**Kick-off: soft-finger vacuum gripper for food, wash-down version**

We sell vacuum tooling from a catalogue to small bakeries, food packers and the integrators who equip them. Their suction cups leak on porous buns and mark soft ones. They want a soft-fingered gripper that screws in where a suction cup sits, closes when vacuum is drawn and opens when it is vented. It must stay on the robot during cleaning.

**Work to be done**
- Hold items 20 to 50 mm across, up to 250 g, at 70 kPa of vacuum. Products may be dry or greasy.
- Close fully when empty at 25 kPa, the weakest supply we meet. Blow-off is regulated to 20 kPa at most.
- Run 30 picks a minute over two shifts. The soft, wearing part should last a million picks.

**Fit**
- The tool offers a G3/8 female port to ISO 228-1 in a flat face. Everything must seal there.
- Reach no more than 100 mm below that face, and stay within an 85 mm circle, even when blown open.
- Weigh no more than 160 g; customers use small robots.
- Once the gripper is tight in its port, the user must be able to turn the fingers to any angle and lock them.
- The wearing part must be changeable with the gripper still on the robot, using ordinary spanners, with no loose hardware to drop into the product.

**Environment**
- Product and room from −10 °C; daily hot caustic wash at up to 80 °C. No open threads where residue can collect.
- Food-contact materials to EC 1935/2004. A torn-off piece must show up in the line's metal detector.

**Business**
- 3,000 a year.
- Factory cost no more than €60, with tooling spread over the first two years.

Processes and suppliers are open. Please say plainly where the payload rating stops being safe.

The designer's answer:

Heights are measured up from the fingertips at rest.

**1. What the grip has to deliver**

A 250 g item weighs 2.45 N. Buns are round, so I compare two fingers with three. At a friction of 0.5, two pads need 2.45 / (2 × 0.5) = 2.45 N each; three need 1.6 N. I estimate that a soft finger of this size gives about 2.7 N on a 20 mm item at 70 kPa. Two fingers would leave a margin of 1.1, three leave 1.65, and three also centre a round item. I take three.

**2. One piece of rubber as both actuator and hand**

Separate fingers on a common diaphragm would allow single-finger replacement, but each joint is a crevice and a possible leak, and adds assembly cost. I make cup, floor and fingers as one moulding.

- The floor is a dome, 2 mm thick, under a 42 mm cavity. At 70 kPa the air pushes up on it with 0.07 × π/4 × 42² = 97 N, part of which the collar carries.
- Three 2 mm webs tie the middle of the floor to the fingers. As the floor rises, they swing the fingers in about the foot of the collar.
- From that pivot, the middle of the pad turns about 6° to reach a 50 mm item and 27° for a 20 mm one. The tips meet at 34°, when the floor has risen 12 mm.
- At rest the narrowest opening between the pads is 57 mm, at the top rib. That leaves 3.5 mm a side around a 50 mm item. Blow-off opens it to about 63 mm.
- The pads narrow toward the tip so that three can meet in the middle. Each has seven ribs across its face.

**3. A rubber for the wash and the detector**

Cast polyurethane wears well but is attacked by hot, wet cleaning. I choose a metal-detectable food silicone of 70 Shore A. It covers −10 to 80 °C easily.

At 3,000 a year I injection-mould it. Over 6,000 pieces, each €10,000 of mould adds €1.67 to a gripper, which has to be counted in the €60; hand casting would put labour on every one.

The process shapes the part:
- Three slides form the spaces between the fingers. A mushroom core forms the cavity, and the 28.5 mm mouth stretches by 47% to release it (42 / 28.5).
- A solid shank would be about 13 mm thick at the elbow and slow to cure. A tapered blind hole in each leaves about 7 mm there. The holes open only into the cavity, so food cannot enter them. Their loose blades are drawn by hand, which costs some labour.

**4. Turning the fingers without a swivel**

A separate swivel above the gripper would need its own spanner land (9.6 mm) and seal groove (2 mm). The closing tips already reach 88.7 mm below the tool face, so that would make 100.3 mm, over the limit.

Instead, the body's own lip is the swivel. It sits on a round 29.4 mm seat between a flange on the stem and a cover. Slacken one nut and the body turns; tighten it and the lip is squeezed from 3.2 to 2.6 mm (19%), which seals the cavity and locks the angle. The cover then lands on a steel shoulder, so the nut cannot crush the rubber. I estimate 2 N·m of holding torque. A 250 g item held 25 mm off centre asks for 0.06 N·m at 1 g of sideways acceleration.

**5. Keeping residue out of the clamp**

- The flange holds the lip 1.1 mm higher than the cup would sit by itself. This draws the cup's shoulder up against the cover's rim. The cover's hollow cone is the steeper (41° against 28°), so the rim touches first and no open gap is left outside it.
- Two O-rings close the ends of the nut's thread: 20 × 1.5 near the nut's top and 28 × 1 between nut and cover. A 17 × 1.5 ring seals the port face. All are EPDM, squeezed by 20%. They are to be of a metal-detectable food grade, at a somewhat higher price (the model still calls for plain food-grade EPDM), because the nut rubs over one of them at every change of body and the line's detector would miss a crumb of plain EPDM.
- The cover and the nut's top are conical, so water runs off.

**6. The stem: air way, spanner and mass**

Stem and connector are one piece of 316 stainless, so the only screwed joint in the air way is the port itself. Plastic would be lighter, but I want threads that stand repeated tightening and caustic.

- A 16 mm bore runs up inside to 82.5 mm. With only a 6 mm hole over those 19 mm, the stem would gain π/4 × (16² − 6²) × 19 = 3,280 mm³, or 26 g. That would use up the whole margin between the estimated 145 g and the 160 g limit.
- The bore narrows to 6 mm through the stud's neck, which is 14.6 mm across, and opens to 11 mm further up inside the thread. The wall under the thread is the weakest section there. At 15 N·m and a friction of 0.12 the stud pulls with about 5,800 N. Even if that wall carried all of it over 80 mm² (72 MPa), with 32 MPa of shear, the combined 91 MPa is far below yield, about 205 MPa for annealed 316.
- When the fingers are closed, the top of the floor is at 56.2 mm, under the nose at 57.8. At higher vacuum it rises into a funnel instead of against a flat edge.
- The flats are 21 mm apart and 10.5 mm long, and end 2 mm below the port face, so the ring recess keeps a full rim.

**7. A nut that cannot crush the lip and cannot fall**

The nut has an M25×1 thread and slides over the 22.8 mm connector. It is set to 5 N·m. If someone gives it the stud's 15 N·m, it pushes with about 3,500 N at a friction of 0.15. Its spigot stands directly over the stem's shoulder, so the force goes straight through the cover at 3,500 / 115 = 30 MPa. But tightening the nut turns the stem the way that unscrews the stud, which holds at 5 N·m but comes loose from about 11. The two spanners do not fit on together, so after every tightening of the nut the stud must be checked at 15 N·m by its flats.

On the robot, nut and cover can rise 12.6 mm before the nut meets the tool face. That frees the lip, yet both stay captive on the stem.

**8. Making**

- **Body:** injection-moulded silicone, post-cured.
- **Stem:** turned and threaded from 316 bar, hollowed from the nose; recess and flats milled.
- **Cover:** turned from 316 bar, then faced and pocketed from the other side.
- **Lock nut:** turned from 316 bar, hexagon milled, bored and threaded.
- **Bought:** three O-rings.

Castings would need tooling and still need machining on every seat and thread. At this volume bar work serves the cost aim better.

**9. Assembly and service**

1. Grease the sleeve ring and slide it over a fitting cone into its groove.
2. Wet the lip and push the body over the conical nose. The mouth stretches by 21% over the 34.4 mm flange (34.4 / 28.5). Draw the body back onto its seat.
3. Add the cover, then the nut with its ring and a greased thread, and tighten to 5 N·m.
4. Fit the port ring and leak-test at 70 kPa.
5. On the robot, tighten the stud to 15 N·m, slacken the nut, set the angle, tighten the nut to 5 N·m, then check the stud at 15 N·m by its flats. If it turns, the fingers have turned with it: set the angle again. There are no cables or hoses; the air comes through the stud.
6. To change the body, undo and lift the nut, raise the cover and pull the body off downward.

**10. Check against the brief**

- **250 g, 20 to 50 mm, dry:** to be tested; estimated margin at least 1.65 at 70 kPa and a friction of 0.5, with the robot at rest. Fast moves use it up and call for lighter items. Whether 30 picks a minute do so has to be worked out from the customers' lift heights and times; if they do, the floor must be wider for dry items too. A 20 mm item of 250 g slips at 0.65 × 9.81 = 6.4 m/s² of upward acceleration, at a friction under 2.45 / (3 × 2.7) = 0.3, or at under about 47 kPa; the rating stops being safe before any of these is reached.
- **Greasy items:** missed. At a friction of 0.3, a 20 mm item is held with 3 × 2.7 × 0.3 = 2.43 N, less than its weight. To match the dry margin, each pad must press with 1.65 × 2.45 / (3 × 0.3) = 4.5 N. That takes a wider floor; whether one fits the 160 g and the 85 mm circle, and still lets the mouth stretch off the mould's core, has to be worked out. Until then I propose to rate these at 150 g (2.43 / 1.65 = 1.47 N) and to ask for a grip from below for heavier ones; the buyer has yet to answer, so the 250 g stays open.
- **Closing at 25 kPa:** to be tested; estimated to need 16 kPa. At 25 kPa each pad presses a 20 mm item with only about 0.6 N, enough for some 90 g with no margin, or 55 g with a margin of 1.65.
- **30 picks a minute, a million picks:** to be tested. The bend of the webs is strained most; before the mould is ordered, its strain has to be worked out and compared with the silicone's fatigue data, and the bend's 8 mm radius enlarged if need be.
- **G3/8 port:** met in size; seal to be leak-tested.
- **100 mm reach:** met, 88.7 mm at the lowest point of the swing.
- **85 mm circle:** met, about 76 mm when blown open.
- **160 g:** 145 g estimated, to be weighed.
- **Any angle, locked:** any angle met; holding torque to be tested.
- **Change on the robot, nothing loose:** met. The spanners are 21 mm and 1 1/8 in.
- **−10 to 80 °C, caustic wash:** steel and EPDM suit. Hot caustic can attack silicone, so its life in this wash isn't shown: samples must be soaked in the customers' solution at 80 °C, and another grade chosen if they degrade. Sealing to be tested. The cup's shoulder must stay ungreased, or its rim seal may open. Greasy products can soil it, so the rim's force has to be worked out for a greased shoulder, and the 1.1 mm lift of the lip increased if the seal opens.
- **No open threads:** every thread is covered when fitted. Tightness in the wash is to be tested, since the nut's thread relies on the cover's rim seal as well as on its two O-rings.
- **Food contact and detection:** to be confirmed by certificates and on a detector, for the silicone and the rings.
- **€60:** not costed. One moulding and bar-turned steel serve it; the detectable O-rings add a little. Mould, moulding, steel pieces, rings and assembly have to be priced before release.

One more limit: the cavity is closed with or without an item, so a vacuum switch cannot confirm a pick.

**11. Greasy buns still slip**

The model that follows still has the 42 mm cavity. The 250 g rating for greasy items stays open until a wider floor is shown to fit.

design.py (build123d, millimetres) builds the pieces and their assembly, and ends with product, the parts list, where each made piece names the folder of its shop programs. Its other words: bodies: what moves as one, the first standing still; joins: how the copies of a body hold; joints: a tree, each at 0 in the pose drawn; after: joints that move first; holds_by: the pair that keeps a setting, or hand, or load; stops: copies that meet at the end of a range; order: each copy with the way it comes from, and how far; show: about six seconds of the product at work; stands: false if it is held, hung or bolted down; mounted: what a wall, door or bench holds; comes_out: pulls right out; part_of: the larger machine; limbs: a latch, tab or flap that bends as part of its piece; carries: the load of its use; yearly: how many are made in a year; spec: the ratings, loads, sizes and flows of such a product; tools: tool points with their payload.

FILE: design.py
"""Three-finger vacuum soft gripper for food, 50 mm size, with a stainless wash-down fitting.

Vacuum lifts the domed floor of the silicone cup, which swings the fingers in by their roots and webs; the rubber opens them again.
Every piece is drawn about the centre line, with z measured up from the fingertips.
"""

import functools
import math

from build123d import *


# ---- Cup of the body
FLOOR_Z = 42.2  # lowest point of the domed floor
DOME_R = 35
DOME_D = 41  # where the dome runs into the cone under the collar
FLOOR_T = 2
COLLAR_D, COLLAR_Z = 48, 53
COLLAR_TOP_D, COLLAR_TOP_Z = 45.6, 60.5
RIM_D, RIM_Z = 33, 63.8  # under the cover, as moulded
MOUTH_D, LIP_R = 28.5, 1.4
LIP_D, LIP_T = 32.2, 3.2  # the retaining lip
LIP_Z = RIM_Z - LIP_T
CAVITY_D = 42  # the mouth stretches by 47 % to leave the mould's core
CAVITY_TOP_D, CAVITY_TOP_Z = 41, 58.8

# ---- Fingers: a section that is turned about the centre line, as (radius, height)
FINGERS = 3
ROOT_IN, ROOT_MID, ROOT_OUT = (14.3, 46.1), (19, 49.2), (20.2, 49.7)
ELBOW = (30.5, 44.5)
KNEE = (36, 23.5)
STEP_TOP, STEP_FOOT = (34.3, 6.8), (33.6, 5.7)
TIP_OUT, TIP_IN = (32.8, 0), (31.3, 0)
KNEE_IN, KNEE_IN_R = (28.8, 23.7), 4
# Their outline seen from outside, as (half width, height) in the plane x = OUTLINE_X
OUTLINE_X = 30
SIDE_LEAN = 22  # the sides close in toward the centre line
TIP_SIDE = (1.9, 0)
BARB, BARB_R = (10.9, 16.7), 2
NECK, NECK_R = (5.7, 20.2), 2
SHANK_TOP = (12.2, 51)
BACK_W_ELBOW, BACK_W_KNEE = 10.6, 7.2  # the curved back between the two facets
FACET_ANGLE = 37
PAD_BEVEL = ((33, 3, 0), (33.1, 11.5, 16), (34.8, 6.8, 13))  # three points of the bevel along the pad's edge
PLATE, PLATE_T = ((15, 12.8), (26, 9.9)), 1.7  # edge of the shoulder plate in plan; it spreads the load along the collar
WEB_T, WEB_Z, WEB_BEND_X, WEB_BEND_R = 2, 41.7, 10.2, 8
WEB_FOOT = (30, 23.2)  # inside the finger: the web runs out just above the knee
WEB_R, WEB_HUB_R = 0.8, 3  # its free edge and its blend into floor and finger; the blend where the three meet
RIBS, RIB_PITCH, RIB_Z, RIB_INSET = 7, 2.25, 0.6, 0.2
RIB_TIP, RIB_TOP = (0.4, 1), (1.3, 1.6)  # height and width of the first rib and the last
EDGE_R, ROOT_R = 0.4, 0.9

# ---- Core hole in each shank: it takes the mean wall under 3 mm and shortens the cure; it lies near the neutral line and opens only into the cavity
CORE_W, CORE_T, CORE_R = 10.6, 3.6, 1.3  # its section where it starts; the sides lean like the shank's
CORE_WALL = 2  # from there to the shank's inner face
CORE_START, CORE_END = -3, 23.5  # along that face from its root; the knee stays solid
CORE_DRAFT, CORE_TIP_R, CORE_MOUTH_R = 0.75, 0.8, 0.5

# ---- Seat of the lip: the flange lifts it, which draws the cup's shoulder up against the cover's rim
LIP_LIFT = 1.1  # ungreased, the rim then seals with about 30 N, and stays shut under the payload and at 20 kPa of blow-off
LIP_SQUEEZE = 0.6  # 19 % of the lip, between flange and cover
FLANGE_TOP_Z = LIP_Z + LIP_LIFT
SHOULDER_Z = FLANGE_TOP_Z + LIP_T - LIP_SQUEEZE
SEAT_D = 29.4  # stretches the mouth by 3 %

# ---- O-rings of food-grade EPDM, squeezed by 20 %. The sleeve's ring and the cover's shut the nut's thread off at both ends
CORD, GLAND_DEPTH, GROOVE_W = 1.5, 1.2, 2
PORT_RING_D, SLEEVE_RING_D = 17, 20  # each is stretched by 1 to 3 % onto its seat, so it stays there
THIN_CORD, THIN_GLAND_DEPTH = 1, 0.8
COVER_RING_D = 28

# ---- Lock nut: a ring nut that slides off over the connector
NUT_D, NUT_AF, NUT_TOP_D = 32.7, 28.5, 23.5  # takes a 1 1/8 in spanner
NUT_BASE_Z, NUT_FOOT_Z, NUT_CORNER_Z, NUT_TOP_Z = 66.55, 67.3, 72.6, 74.9
NUT_RUNOUT_R = 2
THREAD_D, THREAD_PITCH = 25, 1  # M25x1: its crests clear the sleeve's ring; four turns engage, which bear 12 kN at 0.6 of yield
NUT_BORE_D = THREAD_D - THREAD_PITCH
NUT_THREAD_Z = 71.4  # top of its thread
SLEEVE_D, SLEEVE_Z, SLEEVE_LEAD = 23, 72.7, 1.1  # the plain bore that seals on the ring, and its lead-in
SPIGOT_D = 28.6  # carries the cover's ring, and bears on the cover right over the stem's shoulder
SPIGOT_Z = NUT_BASE_Z - THIN_GLAND_DEPTH

# ---- Cover: it lands on the stem's shoulder when the lip is squeezed enough
COVER_D, COVER_RIM_Z, COVER_RIM_H, COVER_RIM_R = 45, 60.7, 1, 0.4
COVER_TOP_D, COVER_TOP_Z, COVER_TOP_R = 34.6, 66.5, 1.5
DISH_D, DISH_TOP_D, DISH_R = 44, 35.6, 1  # the hollow cone is steeper than the cup's shoulder, so its rim bears first
COVER_BORE_D, POCKET_D = 25.1, 31.4  # its pilot on the stem, and the pocket for the nut's spigot and ring

# ---- Stem, upper end: the connector, with a G3/8 stud to ISO 228-1
CONNECTOR_D, CONNECTOR_AF = 22.8, 21
PORT_Z, RIM_BREAK = 87.5, 0.1  # the face that bears on the tool: its rim stands 2 above the flats
STUD_D, STUD_PITCH, STUD_L, STUD_LEAD = 16.66, 1.337, 10, 1
STUD_NECK_D, STUD_NECK_L = 14.6, 2
INLET_D, INLET_Z = 11, 91.5
BORE_D = 6  # leaves the neck strong enough for a hand's full pull on the spanner
RECESS_IN_D, RECESS_OUT_D = 17.2, 21.2  # lies outside the thread, where a cutter reaches it
FLAT_Z, FLAT_RUNOUT_R = 75, 0.5
FLAT_TOP_Z = 85.5  # the flats take a standard 21 mm spanner, 9.6 thick, and end under the rim

# ---- Stem, lower end
GROOVE_D, GROOVE_Z = SLEEVE_D - 2 * GLAND_DEPTH, 72.4  # for the sleeve's ring, close under the nut's top
THREAD_Z = SHOULDER_Z + 1.5 * THREAD_PITCH  # below it the thread runs out on the cover's pilot
THREAD_TOP_Z = NUT_THREAD_Z - THREAD_PITCH
FLANGE_D, FLANGE_T, FLANGE_R = 34.4, 1, 0.5
NOSE_D, NOSE_Z, NOSE_R = 26, 57.8, 0.8  # corner of the smooth cone that enters the mouth and spreads it; the floor's last stop
AIR_D, AIR_Z, DRILL_POINT = 16, 82.5, 140
FUNNEL_Z = 63.5  # the floor rises into the funnel; the stiff finger roots stay 2.5 below the nose, so air passes over them
BREAK = 0.3  # edges of the steel pieces

# ---- Pose, motion and load
PAYLOAD_KG = 0.25  # at 70 kPa the middle of each pad presses items of 20, 35 and 50 mm with about 2.7, 3 and 3.2 N, which holds 1.6 to 2 times this weight at a friction of 0.5; greasy items must be lighter, or cradled
STUD_NM = 15  # the stud is tightened first; the port face's narrow rim then bears 120 MPa
NUT_NM = 5  # greased: the cover lands at 2, and the stud comes loose only from 11, so one spanner does and nothing is counter-held
CLAMP_N = 3500  # the nut's force if it is given the stud's torque; it passes straight through the cover into the stem's shoulder, at 30 MPa
FINGER_TURN, FLAT_TURN = -14, -124.5  # the first finger and the first spanner flat, from +x
FLEX = (21.7, 49)  # where the floor bends against the collar, as (radius, height)
SPREAD, CLOSE = -5, 34  # from 63 mm between the pads at 20 kPa of blow-off, until the tips meet at 16 kPa of vacuum
FLOOR_SHARE = 0.9  # the floor's swing between the fingers: its middle has then risen 12 mm
SLACK = 360  # degrees by which the nut is undone to free the lip
LIFT = 34  # nut and cover come right off over the stud; on the tool they rise 12, enough to change the body


def dome_z(r, inset=0):
    """Height of the floor at radius r, inset from its outer face."""
    return FLOOR_Z + DOME_R - math.sqrt((DOME_R - inset) ** 2 - r**2)


def on_line(a, b, z):
    """The point at height z of the line through a and b."""
    return (a[0] + (b[0] - a[0]) * (z - a[1]) / (b[1] - a[1]), z)


def corner(sketch, point):
    """The vertex of a sketch that lies nearest to a point."""
    return sketch.vertices().sort_by_distance((*point, 0))[0]


def on_back(section_point, width):
    """The point of a finger's curved back at the edge of a strip of that width."""
    r, z = section_point
    return Vector(math.sqrt(r**2 - (width / 2) ** 2), width / 2, z)


@functools.cache
def cup():
    """Collar, retaining lip and domed floor."""
    dome_edge = (DOME_D / 2, dome_z(DOME_D / 2))
    cavity_foot = (CAVITY_D / 2, dome_z(CAVITY_D / 2, FLOOR_T))
    corners = {
        dome_edge: 6,
        (COLLAR_D / 2, COLLAR_Z): 2.5,
        (COLLAR_TOP_D / 2, COLLAR_TOP_Z): 1.5,
        (RIM_D / 2, RIM_Z): 1,
        (MOUTH_D / 2, RIM_Z): LIP_R,
        (MOUTH_D / 2, LIP_Z): LIP_R,
        (LIP_D / 2, LIP_Z): 1,
        (CAVITY_TOP_D / 2, CAVITY_TOP_Z): 2,
        cavity_foot: 3,
    }
    with BuildPart() as part:
        with BuildSketch(Plane.XZ) as section:
            with BuildLine():
                RadiusArc((0, FLOOR_Z), dome_edge, -DOME_R)
                Polyline(*corners)
                RadiusArc(cavity_foot, (0, FLOOR_Z + FLOOR_T), DOME_R - FLOOR_T)
                Line((0, FLOOR_Z + FLOOR_T), (0, FLOOR_Z))
            make_face()
            for point, radius in corners.items():
                fillet(corner(section, point), radius)
        revolve(axis=Axis.Z)
    return part.part


SECTOR = Plane.XZ.rotated((0, 0, -45))  # a finger is cut from a quarter of a ring
LEAN = Vector(1, math.tan(math.radians(SIDE_LEAN)), 0)


@functools.cache
def flank():
    """All that lies beside a finger, on its +y side."""
    with BuildPart() as plate:
        with BuildSketch(SECTOR):
            under = [on_line(ROOT_OUT, ELBOW, z) for z in (COLLAR_Z, WEB_Z)]
            Polygon(*[(r, z - PLATE_T) for r, z in under], (under[1][0], COLLAR_Z), align=None)
        revolve(axis=Axis.Z, revolution_arc=90)
        with BuildSketch():
            Polygon(*[(x, -y) for x, y in PLATE], *PLATE[::-1], align=None)
        extrude(amount=RIM_Z, mode=Mode.INTERSECT)
    with BuildPart() as part:
        with BuildSketch(Plane(LEAN * 10 + (OUTLINE_X, 0, 0), x_dir=(0, 1, 0), z_dir=(1, 0, 0))) as outline:
            start = on_line(TIP_SIDE, BARB, -1)
            Polygon(start, (40, start[1]), (40, SHANK_TOP[1]), SHANK_TOP, NECK, BARB, align=None)
            fillet(corner(outline, BARB), BARB_R)
            fillet(corner(outline, NECK), NECK_R)
        extrude(amount=35, dir=-LEAN)
        add(plate.part, mode=Mode.SUBTRACT)
    return part.part


@functools.cache
def facet():
    """The cut that runs down the back of the shank and ends on the pad's shoulder."""
    low, high = on_back(KNEE, BACK_W_KNEE), on_back(ELBOW, BACK_W_ELBOW)
    neck, barb = Vector(OUTLINE_X, *NECK), Vector(OUTLINE_X, *BARB)
    with BuildPart() as part:
        with BuildSketch(Plane(low - (high - low) / 2).rotated((0, 0, FACET_ANGLE))):
            Rectangle(8, 20, align=(Align.MIN, Align.CENTER))
        extrude(amount=2 * (high - low).length, dir=high - low)
        split(bisect_by=Plane(neck, z_dir=LEAN.cross(barb - neck)))
    return part.part


@functools.cache
def pad_bevel():
    """The shallow cut along the lower edge of the pad's back."""
    a, b, c = map(Vector, PAD_BEVEL)
    with BuildPart() as part:
        with BuildSketch(Plane(b, x_dir=b - a, z_dir=(b - a).cross(c - a))):
            Rectangle(44, 12)
        extrude(amount=3)
    return part.part


def both_sides(cut):
    """A cut and its mirror image, one for each side of a finger."""
    return [cut, cut.mirror(Plane.XZ)]


def all_round(shape):
    """One copy for each finger."""
    return [shape.rotate(Axis.Z, 360 / FINGERS * k, transform=True) for k in range(FINGERS)]


def ridges(part):
    """The outside edges of a part at which its faces meet at over 25 degrees, from the top down."""
    normals = {}
    for face in part.faces():
        for edge in face.edges():
            normals.setdefault(edge, []).append(face.normal_at(edge @ 0.5))
    found = ShapeList()
    for edge in part.edges():
        a, b = normals[edge][0], normals[edge][-1]
        if a.get_angle(b) > 25 and not part.is_inside(edge @ 0.5 + (a - b).normalized() * 0.05):
            found.append(edge)
    return found.sort_by(Axis.Z, reverse=True)


@functools.cache
def finger():
    """One finger along +x: shoulder plate, shank, arrowhead pad and ribs."""
    with BuildPart() as part:
        with BuildSketch(SECTOR) as section:
            Polygon(ROOT_OUT, ROOT_MID, ROOT_IN, KNEE_IN, TIP_IN, TIP_OUT, STEP_FOOT, STEP_TOP, KNEE, ELBOW, align=None)
            fillet(corner(section, KNEE_IN), KNEE_IN_R)
            fillet([corner(section, p) for p in (STEP_FOOT, STEP_TOP)], 1)
        revolve(axis=Axis.Z, revolution_arc=90)
        add(both_sides(flank()), mode=Mode.SUBTRACT)
        add(both_sides(facet()), mode=Mode.SUBTRACT)
        below_root = [e for e in ridges(part.part) if e.bounding_box().min.Z < ROOT_IN[1] - 0.05]
        fillet([e for e in below_root if e.length > 3 * EDGE_R], EDGE_R)
        add(both_sides(pad_bevel()), mode=Mode.SUBTRACT)
        add([rib(k) for k in range(RIBS)])
    return part.part


def rib(k):
    """The k-th rib from the tip: a bead across the pad's hollow face. They grow toward the barbs."""
    r, z = on_line(TIP_IN, KNEE_IN, RIB_Z + k * RIB_PITCH)
    high, wide = (tip + (top - tip) * k / (RIBS - 1) for tip, top in zip(RIB_TIP, RIB_TOP))
    half = on_line(TIP_SIDE, BARB, z)[0]
    half += LEAN.Y * (math.sqrt(r**2 - half**2) - OUTLINE_X) - RIB_INSET
    angle = math.degrees(math.asin(half / r))
    with BuildPart(mode=Mode.PRIVATE) as part:
        with BuildSketch(Plane.XZ.rotated((0, 0, -angle))):
            with Locations((r - high, z)):
                SlotOverall(high + wide, wide, align=(Align.MIN, Align.CENTER))
        revolve(axis=Axis.Z, revolution_arc=2 * angle)
        ends = part.faces().sort_by(Axis.Y)
        fillet(ends[0].edges() + ends[-1].edges(), EDGE_R)
    return part.part


@functools.cache
def webs():
    """Three round-edged ties from the middle of the floor to the fingers, which they pull in when the floor rises."""
    in_floor = [(r, dome_z(r, FLOOR_T / 2)) for r in (ROOT_IN[0] + WEB_T, WEB_BEND_X, WEB_BEND_X / 2, 0)]
    with BuildPart() as web:
        with BuildSketch(Plane.XZ.offset(-WEB_T / 2)) as side:
            Polygon((0, WEB_Z), (WEB_BEND_X, WEB_Z), WEB_FOOT, (ROOT_OUT[0], ROOT_IN[1]), *in_floor, align=None)
            fillet(corner(side, (WEB_BEND_X, WEB_Z)), WEB_BEND_R)
        extrude(amount=WEB_T)
    with BuildPart() as part:
        add(all_round(web.part))
        fillet([e for e in part.edges().filter_by(Axis.Z) if math.hypot(e.center().X, e.center().Y) < WEB_T], WEB_HUB_R)
        fillet(part.faces().filter_by(Plane.XY).sort_by(Axis.Z)[0].edges().filter_by(GeomType.CIRCLE), WEB_R)
    return part.part


@functools.cache
def outer_body():
    """Cup, fingers and webs, each blended in all along its root."""
    shell, fingers, ties = cup(), all_round(finger()), webs()
    with BuildPart() as part:
        add(shell)
        add(fingers)
        fillet(new_edges(shell, *fingers, combined=part.part), ROOT_R)
        bare = part.part
        add(ties)
        fillet(new_edges(bare, ties, combined=part.part), WEB_R)
    return part.part


@functools.cache
def core_hole():
    """The tapered blind hole down the shank of the finger along +x, parallel to its inner face."""
    root, knee = (Vector(r, 0, z) for r, z in (ROOT_IN, KNEE_IN))
    across = Plane(root, x_dir=(0, 1, 0), z_dir=knee - root)
    with BuildPart() as part:
        with BuildSketch(across.offset(CORE_START)) as section:
            with Locations((0, CORE_WALL + CORE_T / 2)):
                Trapezoid(CORE_W, CORE_T, 90 - SIDE_LEAN, rotation=180)
            fillet(section.vertices(), CORE_R)
        extrude(amount=CORE_END - CORE_START, taper=CORE_DRAFT)
        fillet(part.faces().sort_by(Axis(root, across.z_dir))[-1].edges(), CORE_TIP_R)
    return part.part


@functools.cache
def make_body():
    """The one silicone moulding, with its three shanks cored from the cavity."""
    solid, holes = outer_body(), all_round(core_hole())
    with BuildPart() as part:
        add(solid)
        add(holes, mode=Mode.SUBTRACT)
        fillet(new_edges(solid, *holes, combined=part.part), CORE_MOUTH_R)
    return part.part


def make_stem():
    """Hollow stem: nose, flange and seat for the lip, thread and ring groove for the nut, two spanner flats, and the stud with its ring recess."""
    outer, stud, top = CONNECTOR_D / 2, STUD_D / 2, PORT_Z + STUD_L
    point = 2 * math.tan(math.radians(DRILL_POINT / 2))
    nose, flange = (NOSE_D / 2, NOSE_Z), [(FLANGE_D / 2, FLANGE_TOP_Z - FLANGE_T), (FLANGE_D / 2, FLANGE_TOP_Z)]
    with BuildPart() as part:
        with BuildSketch(Plane.XZ) as section:
            Polygon(
                (INLET_D / 2, top),
                (INLET_D / 2, INLET_Z),
                (BORE_D / 2, INLET_Z - (INLET_D - BORE_D) / point),
                (BORE_D / 2, AIR_Z + (AIR_D - BORE_D) / point),
                (AIR_D / 2, AIR_Z),
                (AIR_D / 2, FUNNEL_Z),
                nose,
                *flange,
                (SEAT_D / 2, FLANGE_TOP_Z),
                (SEAT_D / 2, SHOULDER_Z),
                (THREAD_D / 2, SHOULDER_Z),
                (THREAD_D / 2, THREAD_TOP_Z),
                (outer, THREAD_TOP_Z + (THREAD_D - CONNECTOR_D) / 2),
                (outer, PORT_Z),
                (STUD_NECK_D / 2, PORT_Z),
                (STUD_NECK_D / 2, PORT_Z + STUD_NECK_L),
                (stud, PORT_Z + STUD_NECK_L),
                (stud, top),
                align=None,
            )
            with Locations((GROOVE_D / 2, GROOVE_Z)):
                Rectangle(CORD, GROOVE_W, align=Align.MIN, mode=Mode.SUBTRACT)
            fillet([corner(section, p) for p in flange], FLANGE_R)
            fillet([corner(section, p) for p in (nose, (AIR_D / 2, FUNNEL_Z))], NOSE_R)
            chamfer(corner(section, (stud, top)), STUD_LEAD)
            chamfer(corner(section, (outer, PORT_Z)), RIM_BREAK)
            chamfer([corner(section, p) for p in ((SEAT_D / 2, SHOULDER_Z), (INLET_D / 2, top))], BREAK)
        revolve(axis=Axis.Z)
        with BuildSketch(Plane.XY.offset(PORT_Z)):
            Circle(RECESS_OUT_D / 2)
            Circle(RECESS_IN_D / 2, mode=Mode.SUBTRACT)
        extrude(amount=-GLAND_DEPTH, mode=Mode.SUBTRACT)
        with BuildSketch(Plane.XZ) as flats:
            with Locations((CONNECTOR_AF / 2, FLAT_Z)):
                Rectangle(5, FLAT_TOP_Z - FLAT_Z, align=Align.MIN)
            fillet(corner(flats, (CONNECTOR_AF / 2, FLAT_Z)), FLAT_RUNOUT_R)
            mirror(about=Plane.YZ)
        extrude(amount=outer, both=True, mode=Mode.SUBTRACT)
    return part.part


def make_cover():
    """Conical cover: presses the lip onto the stem's flange, seals on the cup with its rim, and sheds the wash water."""
    with BuildPart() as part:
        with BuildSketch(Plane.XZ) as section:
            Polygon(
                (COVER_BORE_D / 2, SHOULDER_Z),
                (DISH_TOP_D / 2, SHOULDER_Z),
                (DISH_D / 2, COVER_RIM_Z),
                (COVER_D / 2, COVER_RIM_Z),
                (COVER_D / 2, COVER_RIM_Z + COVER_RIM_H),
                (COVER_TOP_D / 2, COVER_TOP_Z),
                (POCKET_D / 2, COVER_TOP_Z),
                (POCKET_D / 2, SPIGOT_Z),
                (COVER_BORE_D / 2, SPIGOT_Z),
                align=None,
            )
            fillet([corner(section, (COVER_D / 2, z)) for z in (COVER_RIM_Z, COVER_RIM_Z + COVER_RIM_H)], COVER_RIM_R)
            fillet(corner(section, (DISH_D / 2, COVER_RIM_Z)), COVER_RIM_R / 2)
            fillet(corner(section, (DISH_TOP_D / 2, SHOULDER_Z)), DISH_R)
            fillet(corner(section, (COVER_TOP_D / 2, COVER_TOP_Z)), COVER_TOP_R)
            chamfer(corner(section, (COVER_BORE_D / 2, SHOULDER_Z)), BREAK)
        revolve(axis=Axis.Z)
    return part.part


def make_lock_nut():
    """Hexagon on a round foot, with a spigot for the cover's ring and a conical top that sleeves the connector."""
    with BuildPart() as part:
        with BuildSketch(Plane.XZ) as section:
            Polygon(
                (THREAD_D / 2, SPIGOT_Z),
                (SPIGOT_D / 2, SPIGOT_Z),
                (SPIGOT_D / 2, NUT_BASE_Z),
                (NUT_D / 2, NUT_BASE_Z),
                (NUT_D / 2, NUT_CORNER_Z),
                (NUT_TOP_D / 2, NUT_TOP_Z),
                (SLEEVE_D / 2, NUT_TOP_Z),
                (SLEEVE_D / 2, SLEEVE_Z),
                (NUT_BORE_D / 2, SLEEVE_Z - SLEEVE_LEAD),
                (NUT_BORE_D / 2, NUT_THREAD_Z),
                (THREAD_D / 2, NUT_THREAD_Z),
                align=None,
            )
            chamfer(corner(section, (THREAD_D / 2, SPIGOT_Z)), BREAK)
            chamfer(corner(section, (SPIGOT_D / 2, SPIGOT_Z)), RIM_BREAK)
        revolve(axis=Axis.Z)
        for k in range(6):
            with BuildSketch(Plane.XZ.rotated((0, 0, 60 * k))):
                with Locations((NUT_AF / 2, NUT_FOOT_Z)):
                    RectangleRounded(10, 12, NUT_RUNOUT_R, align=Align.MIN)
            extrude(amount=NUT_D / 2, both=True, mode=Mode.SUBTRACT)
    return part.part


def o_ring(bore, cord):
    with BuildPart() as part:
        Torus((bore + cord) / 2, cord / 2)
    return part.part


def make_port_ring():
    return o_ring(PORT_RING_D, CORD)


def make_sleeve_ring():
    return o_ring(SLEEVE_RING_D, CORD)


def make_cover_ring():
    return o_ring(COVER_RING_D, THIN_CORD)


if __name__ == "__main__":
    assembly = Compound(children=[
        Rot(0, 0, FLAT_TURN) * make_stem(),  # Stem-1
        Rot(0, 0, FLAT_TURN) * make_lock_nut(),  # Lock nut-1
        Location() * make_cover(),  # Cover-1
        Rot(0, 0, FINGER_TURN) * make_body(),  # Body-1
        Pos(0, 0, PORT_Z - GLAND_DEPTH + CORD / 2) * make_port_ring(),  # Port ring-1
        Pos(0, 0, GROOVE_Z + GROOVE_W / 2) * make_sleeve_ring(),  # Sleeve ring-1
        Pos(0, 0, SPIGOT_Z + THIN_GLAND_DEPTH / 2) * make_cover_ring(),  # Cover ring-1
    ])


def thread(male, d, pitch, z0, z1):
    return {"male": male, "d": d, "pitch": pitch, "from": [0, 0, z0], "to": [0, 0, z1]}


def limb(name, turn, box, angles):
    """A part of the body that bends inward about the foot of the collar, on the side that lies at turn from +x."""
    c, s = math.cos(math.radians(turn)), math.sin(math.radians(turn))
    (x0, y0), (x1, y1) = box
    return {"name": name, "of": "Body-1", "box": [[x0, y0, -1], [x1, y1, FLEX[1]]], "at": [FLEX[0] * c, FLEX[0] * s, FLEX[1]], "axis": [-s, c, 0], "range": angles}


def grip(angle):
    """One vacuum moves the floor and all fingers together."""
    return {"floor": angle * FLOOR_SHARE, **{f"finger {k + 1}": angle for k in range(FINGERS)}}


STEEL = {"material": "stainless steel 316", "finish": "stainless steel"}
EPDM = {"material": "rubber EPDM", "finish": "black rubber"}

product = {
    "name": "Three-finger vacuum soft gripper with wash-down fitting",
    "yearly": 3000,
    "pieces": {
        "Body": {"folder": "body", "material": "silicone", "finish": "#1e2a80 plastic"},  # glossy, metal-detectable food grade of 70 Shore A
        "Stem": {"folder": "stem", **STEEL, "threads": [
            thread(True, THREAD_D, THREAD_PITCH, THREAD_Z, THREAD_TOP_Z),
            thread(True, STUD_D, STUD_PITCH, PORT_Z + STUD_NECK_L, PORT_Z + STUD_L)]},
        "Cover": {"folder": "cover", **STEEL},
        "Lock nut": {"folder": "lock_nut", **STEEL, "threads": [thread(False, THREAD_D, THREAD_PITCH, SPIGOT_Z, NUT_THREAD_Z)]},
        "Port ring": {"bought": f"ORING {PORT_RING_D}x{CORD}", **EPDM},
        "Sleeve ring": {"bought": f"ORING {SLEEVE_RING_D}x{CORD}", **EPDM},
        "Cover ring": {"bought": f"ORING {COVER_RING_D}x{THIN_CORD}", **EPDM},
    },
    "bodies": {"fitting": ["Stem-1", "Port ring-1", "Sleeve ring-1"], "nut": ["Lock nut-1", "Cover ring-1"], "cover": ["Cover-1"], "hand": ["Body-1"]},
    "joins": [["Port ring-1", "Stem-1", "press"], ["Cover ring-1", "Lock nut-1", "press"]],  # only their own stretch holds them on their seats
    "joints": [
        {"name": "lock", "type": "screw", "on": "fitting", "moves": "nut", "at": [0, 0, COVER_TOP_Z], "axis": [0, 0, 1], "pitch": THREAD_PITCH,
         "range": [0, 360 * LIFT / THREAD_PITCH], "comes_out": True},  # in its sixth turn it is off its thread and only slides
        {"name": "lift", "type": "slide", "on": "fitting", "moves": "cover", "at": [0, 0, SHOULDER_Z], "axis": [0, 0, 1],
         "range": [0, LIFT], "after": {"lock": 360 * LIFT / THREAD_PITCH}, "comes_out": True, "holds_by": "hand"},
        {"name": "alignment", "type": "hinge", "on": "fitting", "moves": "hand", "at": [0, 0, LIP_Z], "axis": [0, 0, 1],
         "after": {"lock": SLACK}, "holds_by": ["Cover-1", "Body-1"]},
    ],
    "stops": [{"joint": "lock", "at": 0, "between": ["Lock nut-1", "Cover-1"]}, {"joint": "lift", "at": 0, "between": ["Cover-1", "Stem-1"]}],
    "limbs": [  # each finger takes the part of the floor that its web ties it to
        limb("finger 1", 0, ((2, -14), (40, 14)), [SPREAD, CLOSE]),
        limb("finger 2", 120, ((-40, 3), (2, 40)), [SPREAD, CLOSE]),
        limb("finger 3", 240, ((-40, -40), (2, -3)), [SPREAD, CLOSE]),
        limb("floor", 180, ((-40, -3), (2, 3)), [SPREAD * FLOOR_SHARE, CLOSE * FLOOR_SHARE]),
    ],
    "tools": [{"on": "Body-1", "at": [0, 0, RIB_Z + RIB_PITCH * (RIBS - 1) / 2], "payload_kg": PAYLOAD_KG}],
    "carries": [{"on": ["Body-1"], "newtons": round(PAYLOAD_KG * 9.81, 1)}],
    # No drives, cables or boards: the host's ejector gives 25 to 70 kPa of vacuum through the stud, and its valve vents it.
    "order": [
        {"put": ["Stem-1"]},
        {"put": ["Sleeve ring-1"], "from": [0, 0, 1], "travel": 30},  # greased, over a fitting cone that covers stud and flats
        {"put": ["Body-1"], "from": [0, 0, -1], "travel": 15},  # wetted and pushed straight on with 50 N, 8 past its place, where the lip snaps over the flange; then drawn back
        {"put": ["Cover-1"], "from": [0, 0, 1], "travel": 40},
        {"group": "sealed nut", "steps": [{"put": ["Lock nut-1"]}, {"put": ["Cover ring-1"], "from": [0, 0, -1], "travel": 5}]},
        {"put": ["@sealed nut"], "from": [0, 0, 1], "travel": 35},  # tightened to NUT_NM, with the stud in a tapped nest
        {"put": ["Port ring-1"], "from": [0, 0, 1], "travel": 15},
    ],
    "show": [
        {"move": grip(SPREAD), "seconds": 0.6},
        {"move": grip(CLOSE), "seconds": 1.2},
        {"move": grip(0), "seconds": 0.8},
        {"move": {"lock": SLACK}, "seconds": 0.5},
        {"move": {"alignment": 60}, "seconds": 0.8},
        {"move": {"lock": 0}, "seconds": 0.5},
        {"move": grip(CLOSE), "seconds": 1},
        {"move": grip(0), "seconds": 0.8},
    ],
    "stands": False,
    "mounted": ["Stem-1"],
    "part_of": "vacuum tool of a pick-and-place robot",
    "spec": {
        "grams": 145,
        "mates": [["Stem-1", "G3/8"]],
        "loads": [{"joint": "lock", "newton_metres": STUD_NM}, {"on": "Cover-1", "newtons": CLAMP_N, "way": [0, 0, -1], "at": [SEAT_D / 2 - 1, 0, SPIGOT_Z]}],
        "flows": [{"of": "air", "bar": -0.7, "in": [0, 0, PORT_Z + STUD_L - 1], "out": [0, 0, NOSE_Z - 4], "bore": BORE_D}],
    },
}
